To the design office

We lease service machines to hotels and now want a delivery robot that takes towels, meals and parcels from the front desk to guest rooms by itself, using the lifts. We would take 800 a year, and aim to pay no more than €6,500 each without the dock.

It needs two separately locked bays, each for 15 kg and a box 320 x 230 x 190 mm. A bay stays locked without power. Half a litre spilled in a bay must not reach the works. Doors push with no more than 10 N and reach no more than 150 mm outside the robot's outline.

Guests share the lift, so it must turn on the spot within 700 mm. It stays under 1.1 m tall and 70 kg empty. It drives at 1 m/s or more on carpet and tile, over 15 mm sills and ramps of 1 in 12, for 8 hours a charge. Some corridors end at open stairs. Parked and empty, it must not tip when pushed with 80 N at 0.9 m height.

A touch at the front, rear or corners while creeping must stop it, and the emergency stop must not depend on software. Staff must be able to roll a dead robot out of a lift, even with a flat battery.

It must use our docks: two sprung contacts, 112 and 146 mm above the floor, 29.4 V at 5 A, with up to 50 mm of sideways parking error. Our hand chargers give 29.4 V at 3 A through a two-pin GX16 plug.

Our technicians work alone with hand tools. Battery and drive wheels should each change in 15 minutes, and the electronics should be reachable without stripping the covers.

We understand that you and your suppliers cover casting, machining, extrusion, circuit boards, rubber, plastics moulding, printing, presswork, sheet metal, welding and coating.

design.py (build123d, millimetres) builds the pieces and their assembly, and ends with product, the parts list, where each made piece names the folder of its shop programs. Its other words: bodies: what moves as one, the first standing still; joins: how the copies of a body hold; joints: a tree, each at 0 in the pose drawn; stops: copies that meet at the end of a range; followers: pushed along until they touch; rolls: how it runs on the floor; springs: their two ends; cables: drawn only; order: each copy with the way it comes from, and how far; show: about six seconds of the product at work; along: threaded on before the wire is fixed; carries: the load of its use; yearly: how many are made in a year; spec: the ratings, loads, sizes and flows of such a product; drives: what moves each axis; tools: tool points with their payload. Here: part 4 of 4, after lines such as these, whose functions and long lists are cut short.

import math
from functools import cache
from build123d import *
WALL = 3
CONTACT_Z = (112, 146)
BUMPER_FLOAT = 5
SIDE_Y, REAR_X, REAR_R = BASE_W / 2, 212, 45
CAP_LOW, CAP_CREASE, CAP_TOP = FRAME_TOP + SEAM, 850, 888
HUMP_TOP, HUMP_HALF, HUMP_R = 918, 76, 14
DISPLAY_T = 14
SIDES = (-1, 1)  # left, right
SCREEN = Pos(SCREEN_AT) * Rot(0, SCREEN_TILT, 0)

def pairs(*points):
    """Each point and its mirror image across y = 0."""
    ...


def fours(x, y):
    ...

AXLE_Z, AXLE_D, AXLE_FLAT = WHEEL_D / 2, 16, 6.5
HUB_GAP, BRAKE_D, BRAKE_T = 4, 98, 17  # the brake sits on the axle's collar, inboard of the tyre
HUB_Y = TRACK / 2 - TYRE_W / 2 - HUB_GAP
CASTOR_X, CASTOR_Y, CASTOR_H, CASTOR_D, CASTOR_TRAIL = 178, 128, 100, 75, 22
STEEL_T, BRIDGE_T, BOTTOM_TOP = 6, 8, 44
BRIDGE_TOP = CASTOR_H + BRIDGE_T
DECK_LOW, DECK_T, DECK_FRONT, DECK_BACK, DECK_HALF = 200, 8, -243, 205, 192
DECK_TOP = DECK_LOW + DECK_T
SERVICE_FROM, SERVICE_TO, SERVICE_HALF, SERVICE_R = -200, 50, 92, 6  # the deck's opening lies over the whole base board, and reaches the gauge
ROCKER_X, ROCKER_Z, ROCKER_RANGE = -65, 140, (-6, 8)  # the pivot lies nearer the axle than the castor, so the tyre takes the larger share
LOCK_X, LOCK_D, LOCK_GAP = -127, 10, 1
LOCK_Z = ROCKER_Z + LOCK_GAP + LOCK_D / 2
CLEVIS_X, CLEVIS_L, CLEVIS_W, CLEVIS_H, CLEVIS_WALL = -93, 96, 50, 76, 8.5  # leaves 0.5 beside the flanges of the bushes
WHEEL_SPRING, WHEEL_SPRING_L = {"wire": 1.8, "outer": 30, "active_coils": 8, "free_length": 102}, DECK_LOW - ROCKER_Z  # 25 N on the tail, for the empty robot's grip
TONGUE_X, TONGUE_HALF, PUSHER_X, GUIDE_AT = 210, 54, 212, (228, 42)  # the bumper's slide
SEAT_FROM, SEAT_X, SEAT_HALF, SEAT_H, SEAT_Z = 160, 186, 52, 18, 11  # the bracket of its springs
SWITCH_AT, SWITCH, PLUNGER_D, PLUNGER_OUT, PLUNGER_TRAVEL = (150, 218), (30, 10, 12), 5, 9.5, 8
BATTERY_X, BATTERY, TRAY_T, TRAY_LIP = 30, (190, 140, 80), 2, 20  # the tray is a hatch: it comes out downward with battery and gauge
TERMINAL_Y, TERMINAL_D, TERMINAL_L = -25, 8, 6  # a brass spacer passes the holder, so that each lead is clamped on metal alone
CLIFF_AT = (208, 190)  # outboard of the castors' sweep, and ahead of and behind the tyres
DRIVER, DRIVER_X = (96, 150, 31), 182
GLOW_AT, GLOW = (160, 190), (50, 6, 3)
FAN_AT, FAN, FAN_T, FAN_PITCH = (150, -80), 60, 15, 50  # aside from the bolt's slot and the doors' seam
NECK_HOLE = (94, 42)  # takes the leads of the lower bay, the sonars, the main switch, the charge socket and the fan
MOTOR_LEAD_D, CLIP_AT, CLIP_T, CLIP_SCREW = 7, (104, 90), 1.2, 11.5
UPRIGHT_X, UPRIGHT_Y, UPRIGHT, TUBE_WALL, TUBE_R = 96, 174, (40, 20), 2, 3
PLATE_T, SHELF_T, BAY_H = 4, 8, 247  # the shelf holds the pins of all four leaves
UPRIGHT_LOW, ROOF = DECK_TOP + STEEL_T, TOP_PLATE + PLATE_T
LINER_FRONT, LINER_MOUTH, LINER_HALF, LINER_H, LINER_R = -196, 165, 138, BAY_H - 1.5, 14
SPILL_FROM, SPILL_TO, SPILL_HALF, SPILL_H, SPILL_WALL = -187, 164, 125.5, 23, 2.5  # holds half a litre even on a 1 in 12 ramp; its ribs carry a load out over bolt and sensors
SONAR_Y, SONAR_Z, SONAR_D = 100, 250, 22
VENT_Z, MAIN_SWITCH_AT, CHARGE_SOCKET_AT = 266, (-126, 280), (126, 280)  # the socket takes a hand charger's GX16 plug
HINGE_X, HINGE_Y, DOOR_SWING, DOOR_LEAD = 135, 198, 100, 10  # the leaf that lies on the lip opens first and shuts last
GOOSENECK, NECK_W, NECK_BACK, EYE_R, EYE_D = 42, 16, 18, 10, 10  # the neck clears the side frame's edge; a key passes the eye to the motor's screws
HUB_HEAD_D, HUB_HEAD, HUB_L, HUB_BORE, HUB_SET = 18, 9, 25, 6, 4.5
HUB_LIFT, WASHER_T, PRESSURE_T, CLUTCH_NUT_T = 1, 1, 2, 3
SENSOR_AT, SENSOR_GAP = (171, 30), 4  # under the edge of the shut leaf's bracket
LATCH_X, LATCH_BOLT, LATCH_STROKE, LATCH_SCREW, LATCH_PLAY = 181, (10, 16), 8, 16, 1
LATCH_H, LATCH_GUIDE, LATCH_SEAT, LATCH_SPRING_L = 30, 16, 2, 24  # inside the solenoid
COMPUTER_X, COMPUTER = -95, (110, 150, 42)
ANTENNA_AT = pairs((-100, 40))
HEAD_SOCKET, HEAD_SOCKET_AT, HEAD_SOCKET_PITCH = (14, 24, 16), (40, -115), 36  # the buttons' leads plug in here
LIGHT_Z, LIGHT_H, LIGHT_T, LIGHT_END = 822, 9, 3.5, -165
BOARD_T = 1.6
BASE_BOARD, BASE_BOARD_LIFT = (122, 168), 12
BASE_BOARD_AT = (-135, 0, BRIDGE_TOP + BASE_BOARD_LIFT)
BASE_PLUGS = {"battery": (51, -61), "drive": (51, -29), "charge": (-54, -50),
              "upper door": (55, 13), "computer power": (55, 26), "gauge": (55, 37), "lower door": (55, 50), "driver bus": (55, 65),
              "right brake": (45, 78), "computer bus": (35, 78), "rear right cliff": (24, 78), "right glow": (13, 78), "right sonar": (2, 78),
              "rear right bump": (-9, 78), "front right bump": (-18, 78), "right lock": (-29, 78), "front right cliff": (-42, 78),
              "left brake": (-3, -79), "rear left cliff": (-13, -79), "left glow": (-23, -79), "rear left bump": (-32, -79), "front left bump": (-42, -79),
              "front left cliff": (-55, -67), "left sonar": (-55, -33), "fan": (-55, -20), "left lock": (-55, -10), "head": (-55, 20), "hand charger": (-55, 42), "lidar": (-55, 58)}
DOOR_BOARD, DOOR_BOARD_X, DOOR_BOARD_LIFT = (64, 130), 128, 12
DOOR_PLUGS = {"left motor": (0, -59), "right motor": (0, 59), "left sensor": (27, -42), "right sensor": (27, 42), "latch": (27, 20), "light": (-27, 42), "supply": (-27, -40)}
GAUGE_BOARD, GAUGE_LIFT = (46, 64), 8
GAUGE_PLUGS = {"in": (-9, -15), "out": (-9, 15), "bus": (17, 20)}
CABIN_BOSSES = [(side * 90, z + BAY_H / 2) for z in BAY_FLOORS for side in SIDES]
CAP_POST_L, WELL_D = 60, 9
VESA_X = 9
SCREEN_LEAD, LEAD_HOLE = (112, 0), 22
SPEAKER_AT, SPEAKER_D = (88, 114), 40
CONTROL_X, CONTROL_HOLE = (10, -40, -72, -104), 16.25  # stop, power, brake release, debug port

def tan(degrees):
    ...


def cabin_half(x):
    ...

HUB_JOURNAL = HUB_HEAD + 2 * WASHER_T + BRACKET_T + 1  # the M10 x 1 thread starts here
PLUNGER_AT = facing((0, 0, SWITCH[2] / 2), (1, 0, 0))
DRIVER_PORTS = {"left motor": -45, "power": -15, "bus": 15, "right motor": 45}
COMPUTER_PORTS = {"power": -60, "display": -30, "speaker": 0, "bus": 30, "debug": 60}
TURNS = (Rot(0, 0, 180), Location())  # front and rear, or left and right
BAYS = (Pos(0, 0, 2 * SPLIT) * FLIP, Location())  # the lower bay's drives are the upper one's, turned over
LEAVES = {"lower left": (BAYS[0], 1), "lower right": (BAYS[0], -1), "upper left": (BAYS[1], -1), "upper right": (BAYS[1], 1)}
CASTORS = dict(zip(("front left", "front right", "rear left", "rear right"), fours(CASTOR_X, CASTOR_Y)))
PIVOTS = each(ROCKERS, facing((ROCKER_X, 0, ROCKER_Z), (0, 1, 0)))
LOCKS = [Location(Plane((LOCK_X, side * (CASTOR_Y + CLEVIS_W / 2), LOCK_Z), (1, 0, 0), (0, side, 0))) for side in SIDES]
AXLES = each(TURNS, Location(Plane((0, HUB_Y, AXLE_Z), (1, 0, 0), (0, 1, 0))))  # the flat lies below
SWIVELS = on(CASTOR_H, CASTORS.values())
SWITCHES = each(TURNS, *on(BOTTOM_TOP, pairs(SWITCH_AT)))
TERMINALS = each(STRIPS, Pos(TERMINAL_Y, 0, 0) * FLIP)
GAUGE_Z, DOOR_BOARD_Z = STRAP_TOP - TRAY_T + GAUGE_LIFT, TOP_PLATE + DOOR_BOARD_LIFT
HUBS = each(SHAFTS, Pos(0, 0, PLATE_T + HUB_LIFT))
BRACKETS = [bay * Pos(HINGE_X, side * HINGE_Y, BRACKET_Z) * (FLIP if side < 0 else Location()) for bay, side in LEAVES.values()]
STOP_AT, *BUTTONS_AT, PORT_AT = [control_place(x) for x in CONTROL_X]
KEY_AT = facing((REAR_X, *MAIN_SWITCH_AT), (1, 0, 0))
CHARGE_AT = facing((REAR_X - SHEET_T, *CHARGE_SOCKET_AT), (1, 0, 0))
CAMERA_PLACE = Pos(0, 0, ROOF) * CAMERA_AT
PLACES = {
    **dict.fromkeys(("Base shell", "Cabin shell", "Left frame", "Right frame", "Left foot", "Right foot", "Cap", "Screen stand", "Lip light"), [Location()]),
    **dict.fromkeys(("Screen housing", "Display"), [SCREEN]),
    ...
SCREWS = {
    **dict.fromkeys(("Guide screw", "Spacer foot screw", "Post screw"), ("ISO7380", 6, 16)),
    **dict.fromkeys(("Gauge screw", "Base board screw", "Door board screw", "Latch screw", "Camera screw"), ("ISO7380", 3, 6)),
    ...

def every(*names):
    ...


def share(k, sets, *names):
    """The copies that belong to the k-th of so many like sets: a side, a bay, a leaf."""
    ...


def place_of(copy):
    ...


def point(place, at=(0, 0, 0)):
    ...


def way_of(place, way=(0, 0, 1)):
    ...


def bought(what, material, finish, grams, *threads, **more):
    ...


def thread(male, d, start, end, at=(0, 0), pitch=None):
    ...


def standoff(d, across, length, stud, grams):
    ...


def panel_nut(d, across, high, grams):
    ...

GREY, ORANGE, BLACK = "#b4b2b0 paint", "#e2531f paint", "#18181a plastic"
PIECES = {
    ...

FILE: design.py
    "Rocker circlip": bought("shaft circlip DIN 471 12 x 1, groove 11.5 x 1.1", "spring steel", "blackened steel", 0.5, flexible=True),
    "Bumper guide": bought("shoulder screw 6 x 20, M5, ISO 7379, 12.9", "steel", "blackened steel", 8.2, thread(True, 5, 0, -9.5)),
    "Friction washer": bought("friction washer 10.2 x 20 x 1, phenolic fibre", "phenolic laminate", "brown plastic", 0.4),
    "Clutch spring": bought("disc spring 20 x 10.2 x 0.4, free height 0.9, 98 N at three quarters of its travel", "spring steel", "blackened steel", 0.73, flexible=True),
    "Base board standoff": standoff(3, 5.5, BASE_BOARD_LIFT, 6, 2.67),
    "Shell standoff": standoff(4, 7, 15, 8, 5.41),
    "Cap standoff": bought(f"brass standoff M4 x {CAP_POST_L}, female-female, hexagon 7", "brass", "brass", 19.9, thread(False, 4, 0, 8), thread(False, 4, CAP_POST_L, CAP_POST_L - 8)),
    "Rivet nut": bought("blind rivet nut M4, reduced head, sheet 0.5-3, steel", "steel", "zinc steel", 1.1, thread(False, 4, -5.5, -10)),
    "Cable clip": bought("nylon P-clip 7 mm, 10 wide, M4, black", "PA6", BLACK, 0.7),
    "Door sensor nut": panel_nut(8, 13, 4, 3.46),
    "Clutch nut": panel_nut(10, 14, CLUTCH_NUT_T, 2.51),
    "Cliff sensor nut": panel_nut(12, 14, 2, 1.1),
    "Control nut": panel_nut(16, 19, 2.5, 2.62),
    "Charge socket nut": panel_nut(16, 18, 2, 1.4),
    "Sonar nut": panel_nut(SONAR_D, 27, 3, 6.4),
    **{name: {"bought": what} for name, what in {"Tower dowel": "ISO2338 6x12", "Bracket dowel": "ISO2338 6x12", "Sill nut": "CLINCH M4",
                                                 "Strap nut": "ISO7040 M5", "Strap stud": "STUD M5x12", "Spring stud": "STUD M5x12", "Clutch washer": "ISO7089 M10", "Clip washer": "ISO7089 M4",
                                                 "Gauge standoff": f"STANDOFF M3x{GAUGE_LIFT}", "Door board standoff": f"STANDOFF M3x{DOOR_BOARD_LIFT}"}.items()},
    **{name: {"bought": f"{kind} {'' if kind == 'TAPPING' else 'M'}{d}x{length}"} for name, (kind, d, length) in SCREWS.items()},
}
PIECES["Clutch hub"]["threads"] = [thread(True, EYE_D, HUB_JOURNAL, HUB_L, pitch=1)]
PIECES["Floor plate"]["threads"] = PIECES["Top plate"]["threads"] = [thread(False, 8, 0, PLATE_T, at, 1) for at in pairs(SENSOR_AT)]

HANDS, ENDS, BAY_NAMES = ("left", "right"), ("front", "rear"), ("lower", "upper")
STATOR, ROTOR = ("Hub stator", "Hub winding", "Hub encoder", "Hub brake", "Hub bearing"), ("Hub rotor", "Hub magnets", "Hub cover", "Tyre")
PLUNGERS = [f"switch plunger {k + 1}" for k in range(len(SWITCHES))]
DOORS = ("Door A-1", "Door B-1", "Door B-2", "Door A-2")  # in the order of the leaves
LAPPED = {"lower right": "lower left", "upper left": "upper right"}  # each leaf with a lip, and the one that lies on it

BODIES = {
    "frame": every("Bottom plate"),
    **{f"{hand} carrier": share(k, 2, "Wheel carrier", "Guide bush", "Axle cap", "Axle screw", "Castor arm", "Arm screw", *STATOR) + share(k, 4, "Castor top", "Castor screw") for k, hand in enumerate(HANDS)},
    **{f"{hand} wheel": share(k, 2, *ROTOR) for k, hand in enumerate(HANDS)},
    **{f"{corner} fork": share(k, 4, "Castor fork") for k, corner in enumerate(CASTORS)},
    **{f"{corner} roller": share(k, 4, "Castor wheel") for k, corner in enumerate(CASTORS)},
    **{f"{end} bumper": share(k, 2, "Bumper") for k, end in enumerate(ENDS)},
    **{f"{leaf} door": [DOORS[k], *share(k, 4, "Hinge bracket", "Door screw", "Pivot bush", "Clutch hub", "Friction washer", "Clutch washer", "Clutch spring", "Clutch nut", "Hub set screw", "Door motor shaft")] for k, leaf in enumerate(LEAVES)},
    **{f"{bay} bolt": share(k, 2, "Latch bolt") for k, bay in enumerate(BAY_NAMES)},
    **{f"{hand} lock": share(k, 2, "Rocker lock pin") for k, hand in enumerate(HANDS)},
    **{plunger: [copy] for plunger, copy in zip(PLUNGERS, every("Bumper switch plunger"))},
    "fan": every("Fan rotor"),
    "stop button": every("Stop button head"),
}


def joined(how, name, holders):
    """Each copy is joined to the holder of its set."""
    return [[copy, holder, how] for k, holder in enumerate(holders) for copy in share(k, len(holders), name)]


DECK_BUSHES = [copy for k in (0, 1) for copy in share(k, 2, "Cable bush")[:2]]

JOINS = [
    *[[copy, "Deck plate-1", "press"] for copy in DECK_BUSHES], *[[share(k, 2, "Cable bush")[-1], upright, "press"] for k, upright in enumerate(every("Upright"))],
    *[[nut, tube, "crimp"] for k in (0, 1) for nut, tube in zip(share(k, 2, "Rivet nut"), share(k, 2, "Upright") + sorted(3 * share(k, 2, "Arm")))],
    *joined("press", "Guide bush", every("Wheel carrier")), *joined("press", "Pivot bush", every("Hinge bracket")),
    *joined("press", "Low stop", every("Guide post")), *joined("press", "Top stop", every("Guide post")), *joined("snap", "Rocker circlip", every("Rocker pin")),
    *[join for name in ("Tower dowel", "Bracket dowel") for join in joined("press", name, every("Deck plate"))],
    *[join for name in ("Pivot pin", "Door stop pin") for join in joined("press", name, every("Shelf plate"))], *joined("press", "Door pad", 2 * every("Door stop pin")),
    *joined("rests", "Spill tray", every("Liner")),
    *joined("press", "Strap stud", every("Battery tray")), *joined("press", "Spring stud", every("Spring seat")), *joined("press", "Gauge standoff", every("Battery strap")),
    *joined("press", "Door board standoff", every("Floor plate", "Top plate")), *joined("press", "Sill nut", every("Sill bracket")),
    *joined("weld", "Upright", every("Sole plate")), *joined("weld", "Arm", every("Upright")),
    *joined("glue", "Battery pad", every("Battery tray")), *joined("glue", "Strap pad", every("Battery strap")),
    *joined("glue", "Glow strip", every("Castor plate")), *joined("glue", "Lip light", every("Cabin shell")),
    *[join for name in ("Trim", "Camera window", "Speaker", "Antenna") for join in joined("glue", name, every("Cap"))],
]


def joint(name, kind, place, axis=(0, 0, 1), parent="frame", moves=None, **more):
    return {"name": name, "type": kind, "on": parent, "moves": moves or name, "at": point(place), "axis": way_of(place, axis), **more}


JOINTS = [  # a rocker drops its wheel or its castor below the drawn place where the floor dips
    *[joint(f"{hand} suspension", "hinge", pivot, moves=f"{hand} carrier", range=list(ROCKER_RANGE), after={f"{hand} lock": LATCH_STROKE}) for hand, pivot in zip(HANDS, PIVOTS)],
    *[joint(f"{hand} lock", "slide", place, range=[0, LATCH_STROKE]) for hand, place in zip(HANDS, LOCKS)],
    *[joint(f"{hand} wheel", "hinge", axle, (0, 0, -side), f"{hand} carrier") for hand, axle, side in zip(HANDS, AXLES, SIDES)],
    *[joint(f"{corner} swivel", "hinge", place, parent=parent, moves=f"{corner} fork") for corner, place, parent in zip(CASTORS, SWIVELS, ("left carrier", "right carrier", "frame", "frame"))],
    *[joint(f"{corner} roller", "hinge", place, parent=f"{corner} fork") for corner, place in zip(CASTORS, PLACES["Castor wheel"])],
    *[joint(f"{end} bumper", "slide", turn * Pos(GUIDE_AT[0], 0, BOTTOM_TOP + SEAT_Z), (-1, 0, 0), range=[0, BUMPER_FLOAT]) for end, turn in zip(ENDS, TURNS)],  # it also turns 1.6 degrees
    *[joint(f"{bay} bolt", "slide", place, range=[0, LATCH_STROKE]) for bay, place in zip(BAY_NAMES, PLACES["Latch"])],
    *[joint(f"{leaf} door", "hinge", place, range=[0, DOOR_SWING], after={f"{leaf.split()[0]} bolt": LATCH_STROKE, **({f"{LAPPED[leaf]} door": DOOR_LEAD} if leaf in LAPPED else {})})
      for leaf, place in zip(LEAVES, BRACKETS)],
    *[joint(plunger, "slide", place * PLUNGER_AT, (0, 0, -1), range=[0, PLUNGER_TRAVEL]) for plunger, place in zip(PLUNGERS, SWITCHES)],
    joint("fan", "hinge", PLACES["Fan frame"][0]),
    joint("stop button", "slide", STOP_AT, (0, 0, -1), range=[0, 4]),  # it also twists to release
]

DRIVES = [
    *[{"joint": f"{hand} wheel", "by": share(k, 2, "Hub stator", "Hub rotor"), "rated": 5, "peak": 12, "speed": 840, "brake": True} for k, hand in enumerate(HANDS)],
    *[{"joint": f"{leaf} door", "by": share(k, 4, "Door motor", "Door motor shaft"), "rated": 0.3, "peak": 0.3, "speed": 48} for k, leaf in enumerate(LEAVES)],  # what the clutch passes
    *[{"joint": f"{bay} bolt", "by": share(k, 2, "Latch", "Latch bolt"), "rated": 3, "peak": 5, "speed": 80} for k, bay in enumerate(BAY_NAMES)],
    *[{"joint": f"{hand} lock", "by": share(k, 2, "Rocker lock", "Rocker lock pin"), "rated": 2, "peak": 4, "speed": 80} for k, hand in enumerate(HANDS)],
]

STOPS = [
    *[{"joint": f"{hand} suspension", "at": at, "between": share(k, 2, "Wheel carrier", stop)} for k, hand in enumerate(HANDS) for at, stop in zip(ROCKER_RANGE, ("Top stop", "Low stop"))],
    *[{"joint": f"{end} bumper", "at": at, "between": [f"Bumper-{k + 1}", stop]} for k, end in enumerate(ENDS) for at, stop in ((0, share(k, 2, "Bumper guide")[0]), (BUMPER_FLOAT, "Bottom plate-1"))],
    *[{"joint": f"{leaf} door", "at": DOOR_SWING, "between": share(k, 4, "Hinge bracket", "Door pad")} for k, leaf in enumerate(LEAVES)],
    *[{"joint": f"{leaf} door", "at": 0, "between": [door, "Floor plate-1" if leaf.startswith("lower") else "Top plate-1"]} for leaf, door in zip(LEAVES, DOORS)],
]

SPRINGS = [
    *[{"copy": copy, "from": [f"{hand} carrier", point(place_of(copy))], "to": ["frame", point(place_of(copy), (0, 0, WHEEL_SPRING_L))]} for k, hand in enumerate(HANDS) for copy in share(k, 2, "Wheel spring")],
    *[{"copy": copy, "from": ["frame", point(place_of(copy))], "to": [f"{end} bumper", point(place_of(copy), (0, 0, PUSHER_X - SEAT_X))]} for k, end in enumerate(ENDS) for copy in share(k, 2, "Bumper spring")],
    *[{"copy": copy, "from": [body, point(place_of(copy))], "to": ["frame", point(place_of(copy), (0, 0, LATCH_SPRING_L))]}
      for body, copy in zip([f"{bay} bolt" for bay in BAY_NAMES] + [f"{hand} lock" for hand in HANDS], every("Latch spring", "Rocker lock spring"))],
]

# ---------------------------------------------------------------- Cables
BEND = 3.2  # radius of a cable's bends, in diameters
LANE_Y = 99  # the thin leads run inboard of the rockers
HEAD_LIFT = 120  # the cap's leads have slack to be plugged with the cap held this high
POWER_D = 7  # two cores of 2.5 mm2 in silicone, for the 30 A fuse


def lead(d, finish, *corners, first="frame"):
    """A cable in straight runs with round bends. Up to its first bend it lies on the body named first."""
    points = [Vector(corner) for corner in corners]
    ways = [(b - a).normalized() for a, b in zip(points, points[1:])]
    stations = [(points[0], ways[0])]
    for corner, before, after in zip(points[1:], ways, ways[1:]):
        reach = BEND * d * tan(before.get_angle(after) / 2)
        stations += [(corner - before * reach, before), (corner + after * reach, after)]
    stations.append((points[-1], ways[-1]))
    return {"d": d, "finish": f"{finish} plastic", "through": [[first if k < 3 else "frame", [round(v, 2) for v in at], [round(v, 3) for v in way]] for k, (at, way) in enumerate(stations)]}


def rise(at, z, *run):
    """From a socket straight up or down to the level z, then along the points of run."""
    return [tuple(at), *[(x, y, z) for x, y in (at[:2], *run)]]


def arch(start, z, *run):
    """As rise; the last point is another socket, above or below that level."""
    return [*rise(start, z, *run[:-1], run[-1][:2]), tuple(run[-1])]


BASE = {name: point(Pos(BASE_BOARD_AT), (x, y, BOARD_T)) for name, (x, y) in BASE_PLUGS.items()}
GAUGE = {name: (BATTERY_X + x, y, GAUGE_Z + BOARD_T) for name, (x, y) in GAUGE_PLUGS.items()}
DOOR = {name: (DOOR_BOARD_X + x, y, DOOR_BOARD_Z + BOARD_T) for name, (x, y) in DOOR_PLUGS.items()}
DRIVER_SOCKETS = {name: (DRIVER_X + 10 - DRIVER[0] / 2, y, BRIDGE_TOP + DRIVER[2] + 6) for name, y in DRIVER_PORTS.items()}
PORT_Z, PORT_X = ROOF + 20, COMPUTER_X + COMPUTER[0] / 2 + 3


def computer_port(name, x):
    """The last run to a socket of the computer, from x on."""
    return [(x, COMPUTER_PORTS[name], PORT_Z), (PORT_X, COMPUTER_PORTS[name], PORT_Z)]


def riser(plug, z, x, side, top):
    """From the base board, under the deck and up through an upright."""
    return [*rise(BASE[plug], z, (x, BASE[plug][1]), (x, side * UPRIGHT_Y)), (x, side * UPRIGHT_Y, top)]


def lane(plug, z, *start):
    """From the corners of start up to the level z, and along the lane on that side to the base board."""
    (x, y, _), end = start[-1], BASE[plug]
    side = math.copysign(LANE_Y, y)
    return [*start[:-1], *arch(start[-1], z, (x, side), (end[0], side), end)]


def control_lead(k, place, depth):
    """From the head socket to a button, in a loose zigzag."""
    (x, y), end, high, low = HEAD_SOCKET_AT, point(place, (0, 0, -depth)), ROOF + 34 + 5 * k, ROOF + 18 - 5 * k
    row = end[1] - end[2] + low
    return lead(3, "grey" if k else "red", *rise((x, y + 6 * (k - 1), ROOF + HEAD_SOCKET[2] - 4), high, (85, -65), (10, 30), (60, 90)), (60, row, low), (end[0], row, low), end)


def bay_leads(bay):
    def there(corners):
        return [point(bay, corner) for corner in corners]

    return [*[lead(4, "black", *there([(HINGE_X, side * (HINGE_Y - 74.5), ROOF + 12.5), *arch((HINGE_X, side * 100, ROOF + 12.5), ROOF + 40, DOOR[f"{hand} motor"])])) for hand, side in zip(HANDS, SIDES)],
            *[lead(3, "grey", *there(arch((*at, ROOF + 16), ROOF + 34, DOOR[f"{hand} sensor"]))) for hand, at in zip(HANDS, pairs(SENSOR_AT))],
            lead(2.5, "blue", *there(arch((LATCH_X - 11, 8, ROOF + LATCH_H), ROOF + 42, DOOR["latch"])))]


def motor_lead(hand, side):
    """Out of the hollow axle, in a loop that follows the rocker, and through its clip under the deck."""
    y, z, socket = side * CLIP_AT[1], DECK_LOW - CLIP_T - MOTOR_LEAD_D / 2, DRIVER_SOCKETS[f"{hand} motor"]
    return lead(MOTOR_LEAD_D, "black", (0, side * (HUB_Y + 10), AXLE_Z), (0, y, AXLE_Z), *arch((72, y, AXLE_Z), z, (socket[0], y), socket), first=f"{hand} carrier")


def brake_lead(hand, side):
    """Under the carrier, ahead of the axle."""
    x, plug = 10 - BRAKE_D / 2, BASE[f"{hand} brake"]
    return lead(3, "orange", (x, side * (HUB_Y + HUB_GAP - 0.5 - BRAKE_T), AXLE_Z), *arch((x, side * LANE_Y, AXLE_Z), 152.5, (plug[0], side * LANE_Y), plug), first=f"{hand} carrier")


def lock_lead(hand, side):
    """Round the front of the rocker's bracket."""
    y = side * (CASTOR_Y + CLEVIS_W / 2 + LATCH_H - 6)
    return lead(2.5, "orange", *arch((LOCK_X, y, LOCK_Z + 11), 180, (CLEVIS_X - CLEVIS_L / 2 - 12, y), BASE[f"{hand} lock"]))


def switch_lead(corner, x, y):
    x, y, z = x - math.copysign(4, x), y - math.copysign(SWITCH[1] / 2, y), BOTTOM_TOP + SWITCH[2] / 2
    plug, foot = f"{corner} bump", (x, y - math.copysign(10, y), z)
    return lead(2.5, "yellow", (x, y, z), *(arch(foot, 170, BASE[plug]) if x < 0 else lane(plug, 166, foot)))


def cliff_lead(corner, x, y):
    plug, top = f"{corner} cliff", (x, y, BRIDGE_TOP + 22)
    return lead(3, "grey", *(arch(top, 150, BASE[plug]) if x < 0 else lane(plug, 156, top)))


def charge_lead(colour, terminal, pin, *corners):
    start, (x, y, z) = point(terminal, (0, 0, TERMINAL_L + 2)), BASE["charge"]
    return lead(3, colour, start, *[(u, TERMINAL_Y, w) for u, w in corners], (x, y + pin, corners[-1][1]), (x, y + pin, z))


# Supply rails
#   24 V    battery, 25.9 V 20 Ah, 30 A peak: "battery" lead through the gauge board's shunt to the base board's 30 A fuse; the main switch turns the pack off at its protection board
#   charge  two strips, from the dock's charger, 29.4 V 5 A, constant current and then constant voltage: red and black leads, 7 A fuse, cut-off relay and two blocking diodes
#           on the base board, so the strips are dead off the dock; the relay opens when the gauge reads full, and rests closed so that a flat pack charges
#   hand    socket in the sill, from a hand charger, 29.4 V 3 A: "hand charger" lead, 4 A fuse and blocking diode to the rail of the converters and the release button.
#           It charges the pack where the robot stands, and opens the brakes with the pack flat or tripped, the key off or the pack's fuses blown
#   drive   24 V behind the stop relay, 30 A peak: "drive" lead to the motor driver; 5 A fuse to the brake relay and, by the "door" leads, to both door boards.
#           A second relay first charges the rail through 10 ohm; the microcontroller reads the rail, and won't start on a welded contact
#   12 V    converter on the base board behind a 4 A fuse, 3 A: computer (which feeds display, camera and speaker), fan, cliff sensors, glow strips, relay coils
#   5 V     converter on the base board, 2 A: microcontroller, inertial sensor, lidar, sonars; the gauge and each door board make their own
# Loads and inputs
#   hub motors, 15 A peak, with Hall sensors and encoders: motor driver, one lead through each hollow axle; it brakes with up to 8 N m a wheel
#   brakes, 0.65 A to open, and rocker locks, 0.17 A, all pulsed down to hold: in series between the brake relay and a low-side switch on the base board, "brake" and "lock" leads.
#   The brakes' springs give 194 N at the tyres, 1.6 times what the laden robot asks on a slope of 8 degrees; they are on whenever it stands
#   brake release button: feeds these four coils from the pack or the hand charger, so it works with the stop pressed or the robot off
#   door motors, 0.15 A, limited to 0.3 A, with Hall encoders: a bridge each on the bay's door board, "motor" leads
#   bolts, 0.25 A, and the lip light: low-side switches on the door boards; door sensors: their inputs; the lower board's light plug is spare
#   stop button: one contact feeds the coils of both drive relays and the brake relay, the other the driver's enable input, so it cuts wheels and doors while the computer stays on.
#   The brake relay parts the coils from the drive rail, so neither coasting motors nor a hung controller or shorted switch can hold the brakes open
#   power button: enables both converters; the three buttons share the "head" lead. Bumper switches, cliff sensors: inputs of the base board's microcontroller
#   The depth camera finds stairs and low things in time to brake, but misses an edge nearer than 0.65 m, as after a turn; the cliff sensors guard creeping and backing, at up to 0.3 m/s,
#   so near mapped stairs the controller holds the robot to that speed
#   CAN bus: base board to motor driver, door boards and computer; gauge, sonars and lidar: serial lines of the base board
#   Plugs that fit one another have one voltage and one pin-out, so a swapped lead does no harm
PACK = point(PLACES["Battery"][0], (-75, -15, BATTERY[2] + 6))
CABLES = [
    lead(POWER_D, "red", *arch(PACK, 157, GAUGE["in"])),
    lead(POWER_D, "red", *arch(GAUGE["out"], 176, (-36, 15), (-36, BASE["battery"][1]), BASE["battery"])),  # this and the gauge's lead let the battery come right out
    lead(3, "grey", *arch(BASE["gauge"], 158, (75, BASE["gauge"][1]), (75, -5), GAUGE["bus"])),
    lead(3, "red", point(KEY_AT, (0, 0, -33)), (165, *MAIN_SWITCH_AT), (165, MAIN_SWITCH_AT[0], 240), *arch((NECK_HOLE[0] + 9, -44, 240), 188, (-10, -80), (PACK[0], PACK[1] - 6, PACK[2]))),
    lead(4, "red", point(CHARGE_AT, (0, 0, -12)), (165, *CHARGE_SOCKET_AT), (165, CHARGE_SOCKET_AT[0], 240), *arch((NECK_HOLE[0] - 2, NECK_HOLE[1], 240), 189, BASE["hand charger"])),
    lead(POWER_D, "red", *arch(BASE["drive"], 168, (90, BASE["drive"][1]), DRIVER_SOCKETS["power"])),
    lead(3, "grey", *arch(BASE["driver bus"], 163, (90, BASE["driver bus"][1]), DRIVER_SOCKETS["bus"])),
    *[cable(hand, side) for cable in (motor_lead, brake_lead, lock_lead) for hand, side in zip(HANDS, SIDES)],
    charge_lead("black", TERMINALS[0], 2.5, (-232, CONTACT_Z[0]), (-232, 138)), charge_lead("red", TERMINALS[1], -2.5, (-228, CONTACT_Z[1])),
    *[switch_lead(corner, *at) for corner, at in zip(CASTORS, fours(*SWITCH_AT))],
    *[cliff_lead(corner, *at) for corner, at in zip(CASTORS, fours(*CLIFF_AT))],

    *[lead(2.5, "blue", *lane(f"{hand} glow", 161, *[(u, y, CASTOR_H - GLOW[2] / 2) for u in (x - GLOW[0] / 2, 112)])) for hand, (x, y) in zip(HANDS, pairs(GLOW_AT))],
    *[lead(3, "grey", (REAR_X - 22, side * SONAR_Y, SONAR_Z), (160, side * SONAR_Y, SONAR_Z), *arch((NECK_HOLE[0] - 10, side * 44, SONAR_Z), 194, (-100, side * 44), BASE[f"{hand} sonar"])) for hand, side in zip(HANDS, SIDES)],
    lead(2.5, "black", *[(x, FAN_AT[1] + 20, DECK_TOP + 12) for x in (FAN_AT[0] - FAN / 2, 104)], *arch((NECK_HOLE[0] - 2, -39, DECK_TOP + 12), 194, BASE["fan"])),
    lead(4, "black", *arch(point(PLACES["Lidar"][0]), DECK_TOP + 2, *[(SERVICE_TO + 10, y) for y in (0, BASE["lidar"][1])], BASE["lidar"])),  # its loop lets the deck cover come right out
    lead(5, "black", *arch(BASE["lower door"], 177, point(BAYS[0], DOOR["supply"]))),
    lead(5, "black", *riser("upper door", 184, UPRIGHT_X + 10, -1, ROOF + 40), (*DOOR["supply"][:2], ROOF + 40), DOOR["supply"]),
    lead(4, "red", *riser("computer power", 178, UPRIGHT_X - 4, -1, PORT_Z), (50, -UPRIGHT_Y, PORT_Z), *computer_port("power", 10)),
    lead(4, "grey", *riser("computer bus", 184, UPRIGHT_X + 11, 1, ROOF + 26), (55, UPRIGHT_Y, ROOF + 26), *computer_port("bus", 35)),
    lead(5, "grey", *riser("head", 171, UPRIGHT_X + 3, -1, ROOF + 12), *[(x, y, ROOF + 12) for x, y in ((66, -UPRIGHT_Y), (66, HEAD_SOCKET_AT[1]), (HEAD_SOCKET_AT[0] + HEAD_SOCKET[0] / 2, HEAD_SOCKET_AT[1]))]),
    *[control_lead(k, place, depth) for k, (place, depth) in enumerate(zip((STOP_AT, *BUTTONS_AT), (28, 33, 33)))],
    *bay_leads(BAYS[0]), *bay_leads(BAYS[1]),
    lead(2, "blue", *arch(DOOR["light"], ROOF + 47, (60, 120), (LIGHT_END - 5, 120), (LIGHT_END - 5, cabin_half(LIGHT_END) + LIGHT_T / 2, LIGHT_Z + LIGHT_H))),
    lead(3, "black", point(PORT_AT, (0, 0, -22)), point(PORT_AT, (0, 0, -22 - 27.5))[:2] + [PORT_Z], (CONTROL_X[3], 110, PORT_Z), (20, 110, PORT_Z), *computer_port("debug", 20)),
    lead(5, "black", *computer_port("display", -5)[::-1], *rise((-5, -30, PORT_Z), ROOF + 54, (-5, -105), (65, -105), (65, 0), SCREEN_LEAD)[1:], (*SCREEN_LEAD, CAP_TOP + 2), point(SCREEN, (VESA_X, 0, -DISPLAY_T))),
    lead(2, "grey", *computer_port("speaker", -10)[::-1], *arch((-10, 0, PORT_Z), ROOF + 52, (-10, 138), (SPEAKER_AT[0], 138), (*SPEAKER_AT, CAP_TOP - WALL - 5.5))[1:]),
    lead(4, "black", (2 * COMPUTER_X - PORT_X, 0, PORT_Z), (point(CAMERA_PLACE, (24, 0, 0))[0], 0, PORT_Z), point(CAMERA_PLACE, (24, 0, 0)), point(CAMERA_PLACE)),
    *[lead(1.5, "black", (2 * COMPUTER_X - PORT_X, side * y, PORT_Z), *arch((-168, side * y, PORT_Z), ROOF + 56, (-168, side * 105), (x, side * 105), (x, side * y, HUMP_TOP - WALL - 1)))
      for side in SIDES for x, y in ANTENNA_AT[1:]],
]

# ---------------------------------------------------------------- Order of assembly
ABOVE, BELOW, FRONT, REAR = (0, 0, 1), (0, 0, -1), (-1, 0, 0), (1, 0, 0)


def put(copies, way=None, travel=40):
    return {"put": copies, **({"from": list(way), "travel": travel} if way else {})}


def slid(copies, *path):
    return {"put": copies, "path": [list(move) for move in path]}


def along(copies, travel=25, sense=1):
    """Screws, nuts and bushes go in along their own axes: one step for each direction."""
    ways = {}
    for copy in copies:
        ways.setdefault(tuple(way_of(place_of(copy), (0, 0, sense))), []).append(copy)
    return [put(alike, way, travel) for way, alike in ways.items()]


def group(name, *steps):
    return {"group": name, "steps": list(steps)}


def wheel_module(k):
    def own(*names):
        return share(k, 2, *names)

    return group(f"{HANDS[k]} wheel module", put(own("Wheel carrier")), *along(own("Guide bush")), put(own("Rocker bracket"), ABOVE), *along(own("Rocker pin"), 60), *along(own("Rocker circlip"), 10),
                 put(own("Rocker lock", "Rocker lock pin", "Rocker lock spring"), way_of(LOCKS[k])), *along(own("Lock screw"), 40),
                 put(own("Castor arm"), BELOW), *along(own("Arm screw")), put(share(k, 4, "Castor top", "Castor fork", "Castor wheel"), BELOW), *along(share(k, 4, "Castor screw"), 90),
                 put(own(*STATOR, *ROTOR), BELOW, 100), put(own("Axle cap"), BELOW, 80), *along(own("Axle screw"), 80))


def bridge_group(k, plate, *extras):
    def own(*names):
        return share(k, 2, *names)

    return group(f"{ENDS[k]} bridge", put(every(plate)), *along(own("Cliff sensor"), 40), *along(own("Cliff sensor nut")), put(own("Deck post"), ABOVE), *along(own("Post screw")), *extras)


def weldment(k):
    return group(f"{HANDS[k]} side of the tower", put(share(k, 2, "Sole plate")), put(share(k, 2, "Upright"), ABOVE), put(share(k, 2, "Arm"), (0, -SIDES[k], 0)),
                 *along(share(k, 2, "Rivet nut")), put(share(k, 2, "Cable bush")[-1:], ABOVE))


def drive_plate(k, plate, *extras):
    """A bay's motors, sensors, latch and board go on their plate on the bench."""
    def own(*names):
        return share(k, 2, *names)

    out = way_of(BAYS[k])
    return group(f"{BAY_NAMES[k]} door drives", put(every(plate)), *along(own("Door board standoff"), 20, -1), *[put(share(n, 4, "Door motor", "Door motor shaft"), out) for n in (2 * k, 2 * k + 1)],
                 *along(own("Motor screw")), *along(own("Door sensor"), 40), *along(own("Door sensor nut")), put(own("Latch", "Latch bolt", "Latch spring", "Latch cap"), out), put(own("Door board"), out), *along(own("Latch screw", "Door board screw")), *extras)


def hinge(k):
    """The clutch is set on the bench."""
    def own(*names):
        return share(k, 4, *names)

    inner, outer = own("Friction washer")
    return group(f"{list(LEAVES)[k]} hinge", put(own("Clutch hub")), *[step for copy in (inner, *own("Hinge bracket"), outer, *own("Clutch washer", "Clutch spring", "Clutch nut")) for step in [put([copy], way_of(HUBS[k]), 25)]],
                 *along(own("Pivot bush"), 10))


# Screws in metal go in with threadlocker, unless they have a lock nut.
# Service: on its four screws the deck cover slides out with the lidar still plugged in, and lays the whole base board open from above.
# The cap's four screws reach the head and the upper bay's drives and hand release, and the sill's four, from outside, those of the lower bay.
# With the main switch off and the robot on a stand, the battery comes out below on four screws, and a wheel on the two of its axle cap.
ORDER = [
    put(every("Bottom plate")),
    *[put(share(k, 4, "Bumper switch", "Bumper switch plunger"), ABOVE) for k in range(4)], *along(every("Switch screw")),
    *[step for k, end in enumerate(ENDS) for step in (group(f"{end} spring seat", put(share(k, 2, "Spring seat")), *along(share(k, 2, "Spring stud"), 20, -1)), put([f"@{end} spring seat"], ABOVE))],
    put(every("Spacer post"), ABOVE), *along(every("Spacer foot screw")), *along(every("Bumper spring"), 30), put(every("Bumper"), ABOVE), *along(every("Bumper guide"), 40),
    group("charging contacts", put(every("Contact holder")), put(every("Contact strip"), FRONT), *along(every("Contact screw")), *along(every("Terminal spacer")), *along(every("Terminal screw"))),
    bridge_group(0, "Board plate", slid(["@charging contacts"], (-60, 0, 0)), *along(every("Holder screw")), *along(every("Base board standoff"))),
    bridge_group(1, "Castor plate", *[put(share(n, 4, "Castor top", "Castor fork", "Castor wheel"), BELOW) for n in (2, 3)], *along(share(1, 2, "Castor screw"), 90), put(every("Glow strip"), BELOW)),
    *[put([f"@{end} bridge"], ABOVE, 120) for end in ENDS], *along(every("Spacer head screw")),
    put(every("Base board"), ABOVE, 100), put(every("Motor driver"), ABOVE, 100), *along(every("Base board screw", "Driver screw")),
    *[group(f"{hand} sill bracket", put(share(k, 2, "Sill bracket")), *along(share(k, 2, "Sill nut"), 10)) for k, hand in enumerate(HANDS)], *map(wheel_module, (0, 1)),
    group("deck", put(every("Deck plate")), *along(every("Tower dowel", "Shell standoff")), *along(every("Bracket dowel"), sense=-1), put(every("Fan frame", "Fan rotor"), ABOVE), *along(every("Fan screw")),
          *[put([f"@{hand} sill bracket"], ABOVE) for hand in HANDS], *along(every("Sill foot screw"), 100),
          *along(DECK_BUSHES, sense=-1), *along(every("Cable clip")), *along(every("Clip washer")), *along(every("Clip screw")),
          put(every("Guide post"), BELOW), *along(share(0, 3, "Deck screw")), put(every("Top stop"), BELOW, 160), put(every("Wheel spring"), BELOW, 160),
          *[put([f"@{hand} wheel module"], BELOW, 170) for hand in HANDS], *along(every("Bracket screw")), put(every("Low stop"), BELOW, 70)),
    put(["@deck"], ABOVE, 210), *along(every("Deck screw")[2:]), *along(every("Guide screw")),
    *[step for k in (0, 1) for step in (weldment(k), put([f"@{HANDS[k]} side of the tower"], ABOVE))], *along(every("Tower bolt"), 30),
    put(every("Base shell"), ABOVE, 800), put(every("Neck panel"), FRONT, 350), *along(every("Neck screw")),
    group("lidar deck", put(every("Deck cover")), put(every("Lidar"), ABOVE), *along(every("Lidar screw"))),
    slid(["@lidar deck"], (0, 0, 8), (-350, 0, 0)), *along(every("Cover screw")),
    drive_plate(0, "Floor plate"), slid(["@lower door drives"], (0, 0, 40), (450, 0, 0)), *along(share(0, 2, "Plate screw")),
    group("sill", put(every("Rear sill")), *along(every("Sonar", "Main switch"), 40), *along(every("Sonar nut") + every("Control nut")[-1:], 40),
          put(every("Charge socket"), FRONT), *along(every("Charge socket nut"))), put(["@sill"], REAR), *along(every("Sill screw")),
    put(["Liner-1"], ABOVE, 520), *along(share(0, 2, "Liner screw")), slid(["Spill tray-1"], (0, 0, 20), (400, 0, 0)),
    *[step for k in (0, 1) for step in (hinge(k), slid([f"@{list(LEAVES)[k]} hinge"], (0, 0, 10), (0, SIDES[k] * 15, 0), (100, 0, 0)))],
    group("shelf", put(every("Shelf plate")), *along(every("Pivot pin", "Door stop pin")), *along(every("Door pad"), 15)),
    slid(["@shelf"], (0, 0, 12), (450, 0, 0)), *along(every("Shelf screw")), put(["Liner-2"], ABOVE, 270), *along(share(1, 2, "Liner screw")), slid(["Spill tray-2"], (0, 0, 20), (400, 0, 0)),
    *[step for k in (2, 3) for step in (hinge(k), slid([f"@{list(LEAVES)[k]} hinge"], (0, 0, 10), (100, 0, 0)))],
    drive_plate(1, "Top plate", *along(every("Cap post screw")), *along(every("Cap standoff"))), put(["@upper door drives"], ABOVE), *along(share(1, 2, "Plate screw") + every("Hub set screw")),
    put(every("Computer", "Head socket"), ABOVE), *along(every("Computer screw", "Socket screw")),
    group("skin", put(every("Cabin shell")), *[put(every(f"{hand.capitalize()} {piece}"), (0, side, 0)) for hand, side in zip(HANDS, SIDES) for piece in ("frame", "foot")],
          *along(every("Frame screw")), put(every("Lip light"), FRONT, 60)),
    put(["@skin"], ABOVE, 700), *along(every("Ledge screw")),
    *[slid([screw], (LINER_MOUTH + 12 - LINER_FRONT + WALL, 0, 0), (0, math.copysign(200, y), 0)) for screw, (y, _) in zip(every("Cabin screw"), CABIN_BOSSES)],
    *[put([door], REAR, 60) for door in every("Door B", "Door A")], *along(every("Door screw")),
    group("camera", put(every("Camera bracket")), put(every("Depth camera"), way_of(CAMERA_PLACE, FRONT)), *along(every("Camera screw"))), put(["@camera"], ABOVE, 60), *along(every("Camera bracket screw")),
    group("screen", put(every("Screen housing")), put(every("Display"), way_of(SCREEN)), put(every("Screen stand"), way_of(SCREEN, BELOW)), *along(every("Screen screw"), 30)),
    group("head", put(every("Cap")), put(every("Camera window"), FRONT), put(every("Speaker", "Antenna"), BELOW, 100),
          put(every("Stop button body", "Stop button head"), way_of(STOP_AT), 50), *along(every("Power button", "Brake release button", "Debug port"), 50), *along(every("Control nut")[:-1], 40), *along(every("Stop button contacts"), 20, -1),
          put(["@screen"], ABOVE), *along(every("Stand screw", "Long stand screw"))),
    put(["@head"], ABOVE, HEAD_LIFT), *along(every("Cap screw")), put(every("Trim"), ABOVE),
    group("battery", put(every("Battery tray")), *along(every("Strap stud"), 20, -1), put(every("Battery pad"), ABOVE), put(every("Battery"), ABOVE),
          group("strap", put(every("Battery strap")), *along(every("Gauge standoff"), 12, -1), put(every("Strap pad"), BELOW, 100), put(every("Gauge board"), ABOVE), *along(every("Gauge screw"))),
          put(["@strap"], ABOVE, 100), *along(every("Strap nut"), 100)),
    put(["@battery"], BELOW, 160), *along(every("Tray screw")),
]


def doors(first, lapped):
    return {f"{leaf} door": lapped if leaf in LAPPED else first for leaf in LEAVES}


def solenoids(bolts, locks):
    return {**{f"{bay} bolt": bolts for bay in BAY_NAMES}, **{f"{hand} lock": locks for hand in HANDS}}


product = {
    "name": "Hotel delivery robot",
    "yearly": 800,
    "pieces": PIECES,
    "bodies": BODIES,
    "joins": JOINS,
    "joints": JOINTS,
    "drives": DRIVES,
    "stops": STOPS,
    "springs": SPRINGS,
    # Each switch's own spring holds its plunger out against the bumper
    "followers": [{"joint": plunger, "between": [copy, f"Bumper-{k // 2 + 1}"], "toward": -1} for k, (plunger, copy) in enumerate(zip(PLUNGERS, every("Bumper switch plunger")))],
    "rolls": {"along": list(FRONT), "wheels": [[f"{hand} wheel", f"Tyre-{k + 1}"] for k, hand in enumerate(HANDS)] + [[f"{corner} roller", f"Castor wheel-{k + 1}"] for k, corner in enumerate(CASTORS)]},
    "cables": CABLES,
    "order": ORDER,
    "show": [
        {"light": True, "seconds": 0.3},
        {"move": solenoids(0, LATCH_STROKE), "seconds": 0.1},
        {"move": {"roll": 400}, "seconds": 1.1},
        {"move": solenoids(LATCH_STROKE, 0), "seconds": 0.2},
        {"move": doors(DOOR_LEAD, 0), "seconds": 0.35},
        {"move": doors(DOOR_SWING, DOOR_SWING), "seconds": 2.1},
        {"move": doors(DOOR_LEAD, 0), "seconds": 2.1},
        {"move": doors(0, 0), "seconds": 0.35},
        {"move": solenoids(0, LATCH_STROKE), "seconds": 0.2},
        {"move": {"roll": 800}, "seconds": 1.1},
    ],
    "carries": [{"on": [tray], "newtons": 150} for tray in every("Spill tray")],
    "tools": [{"on": tray, "at": point(place_of(tray), (0, 0, SPILL_H)), "payload_kg": 15} for tray in every("Spill tray")],
    "spec": {"grams": 55000,
             "volts": 25.9, "watts": 60, "run_hours": 8},
}
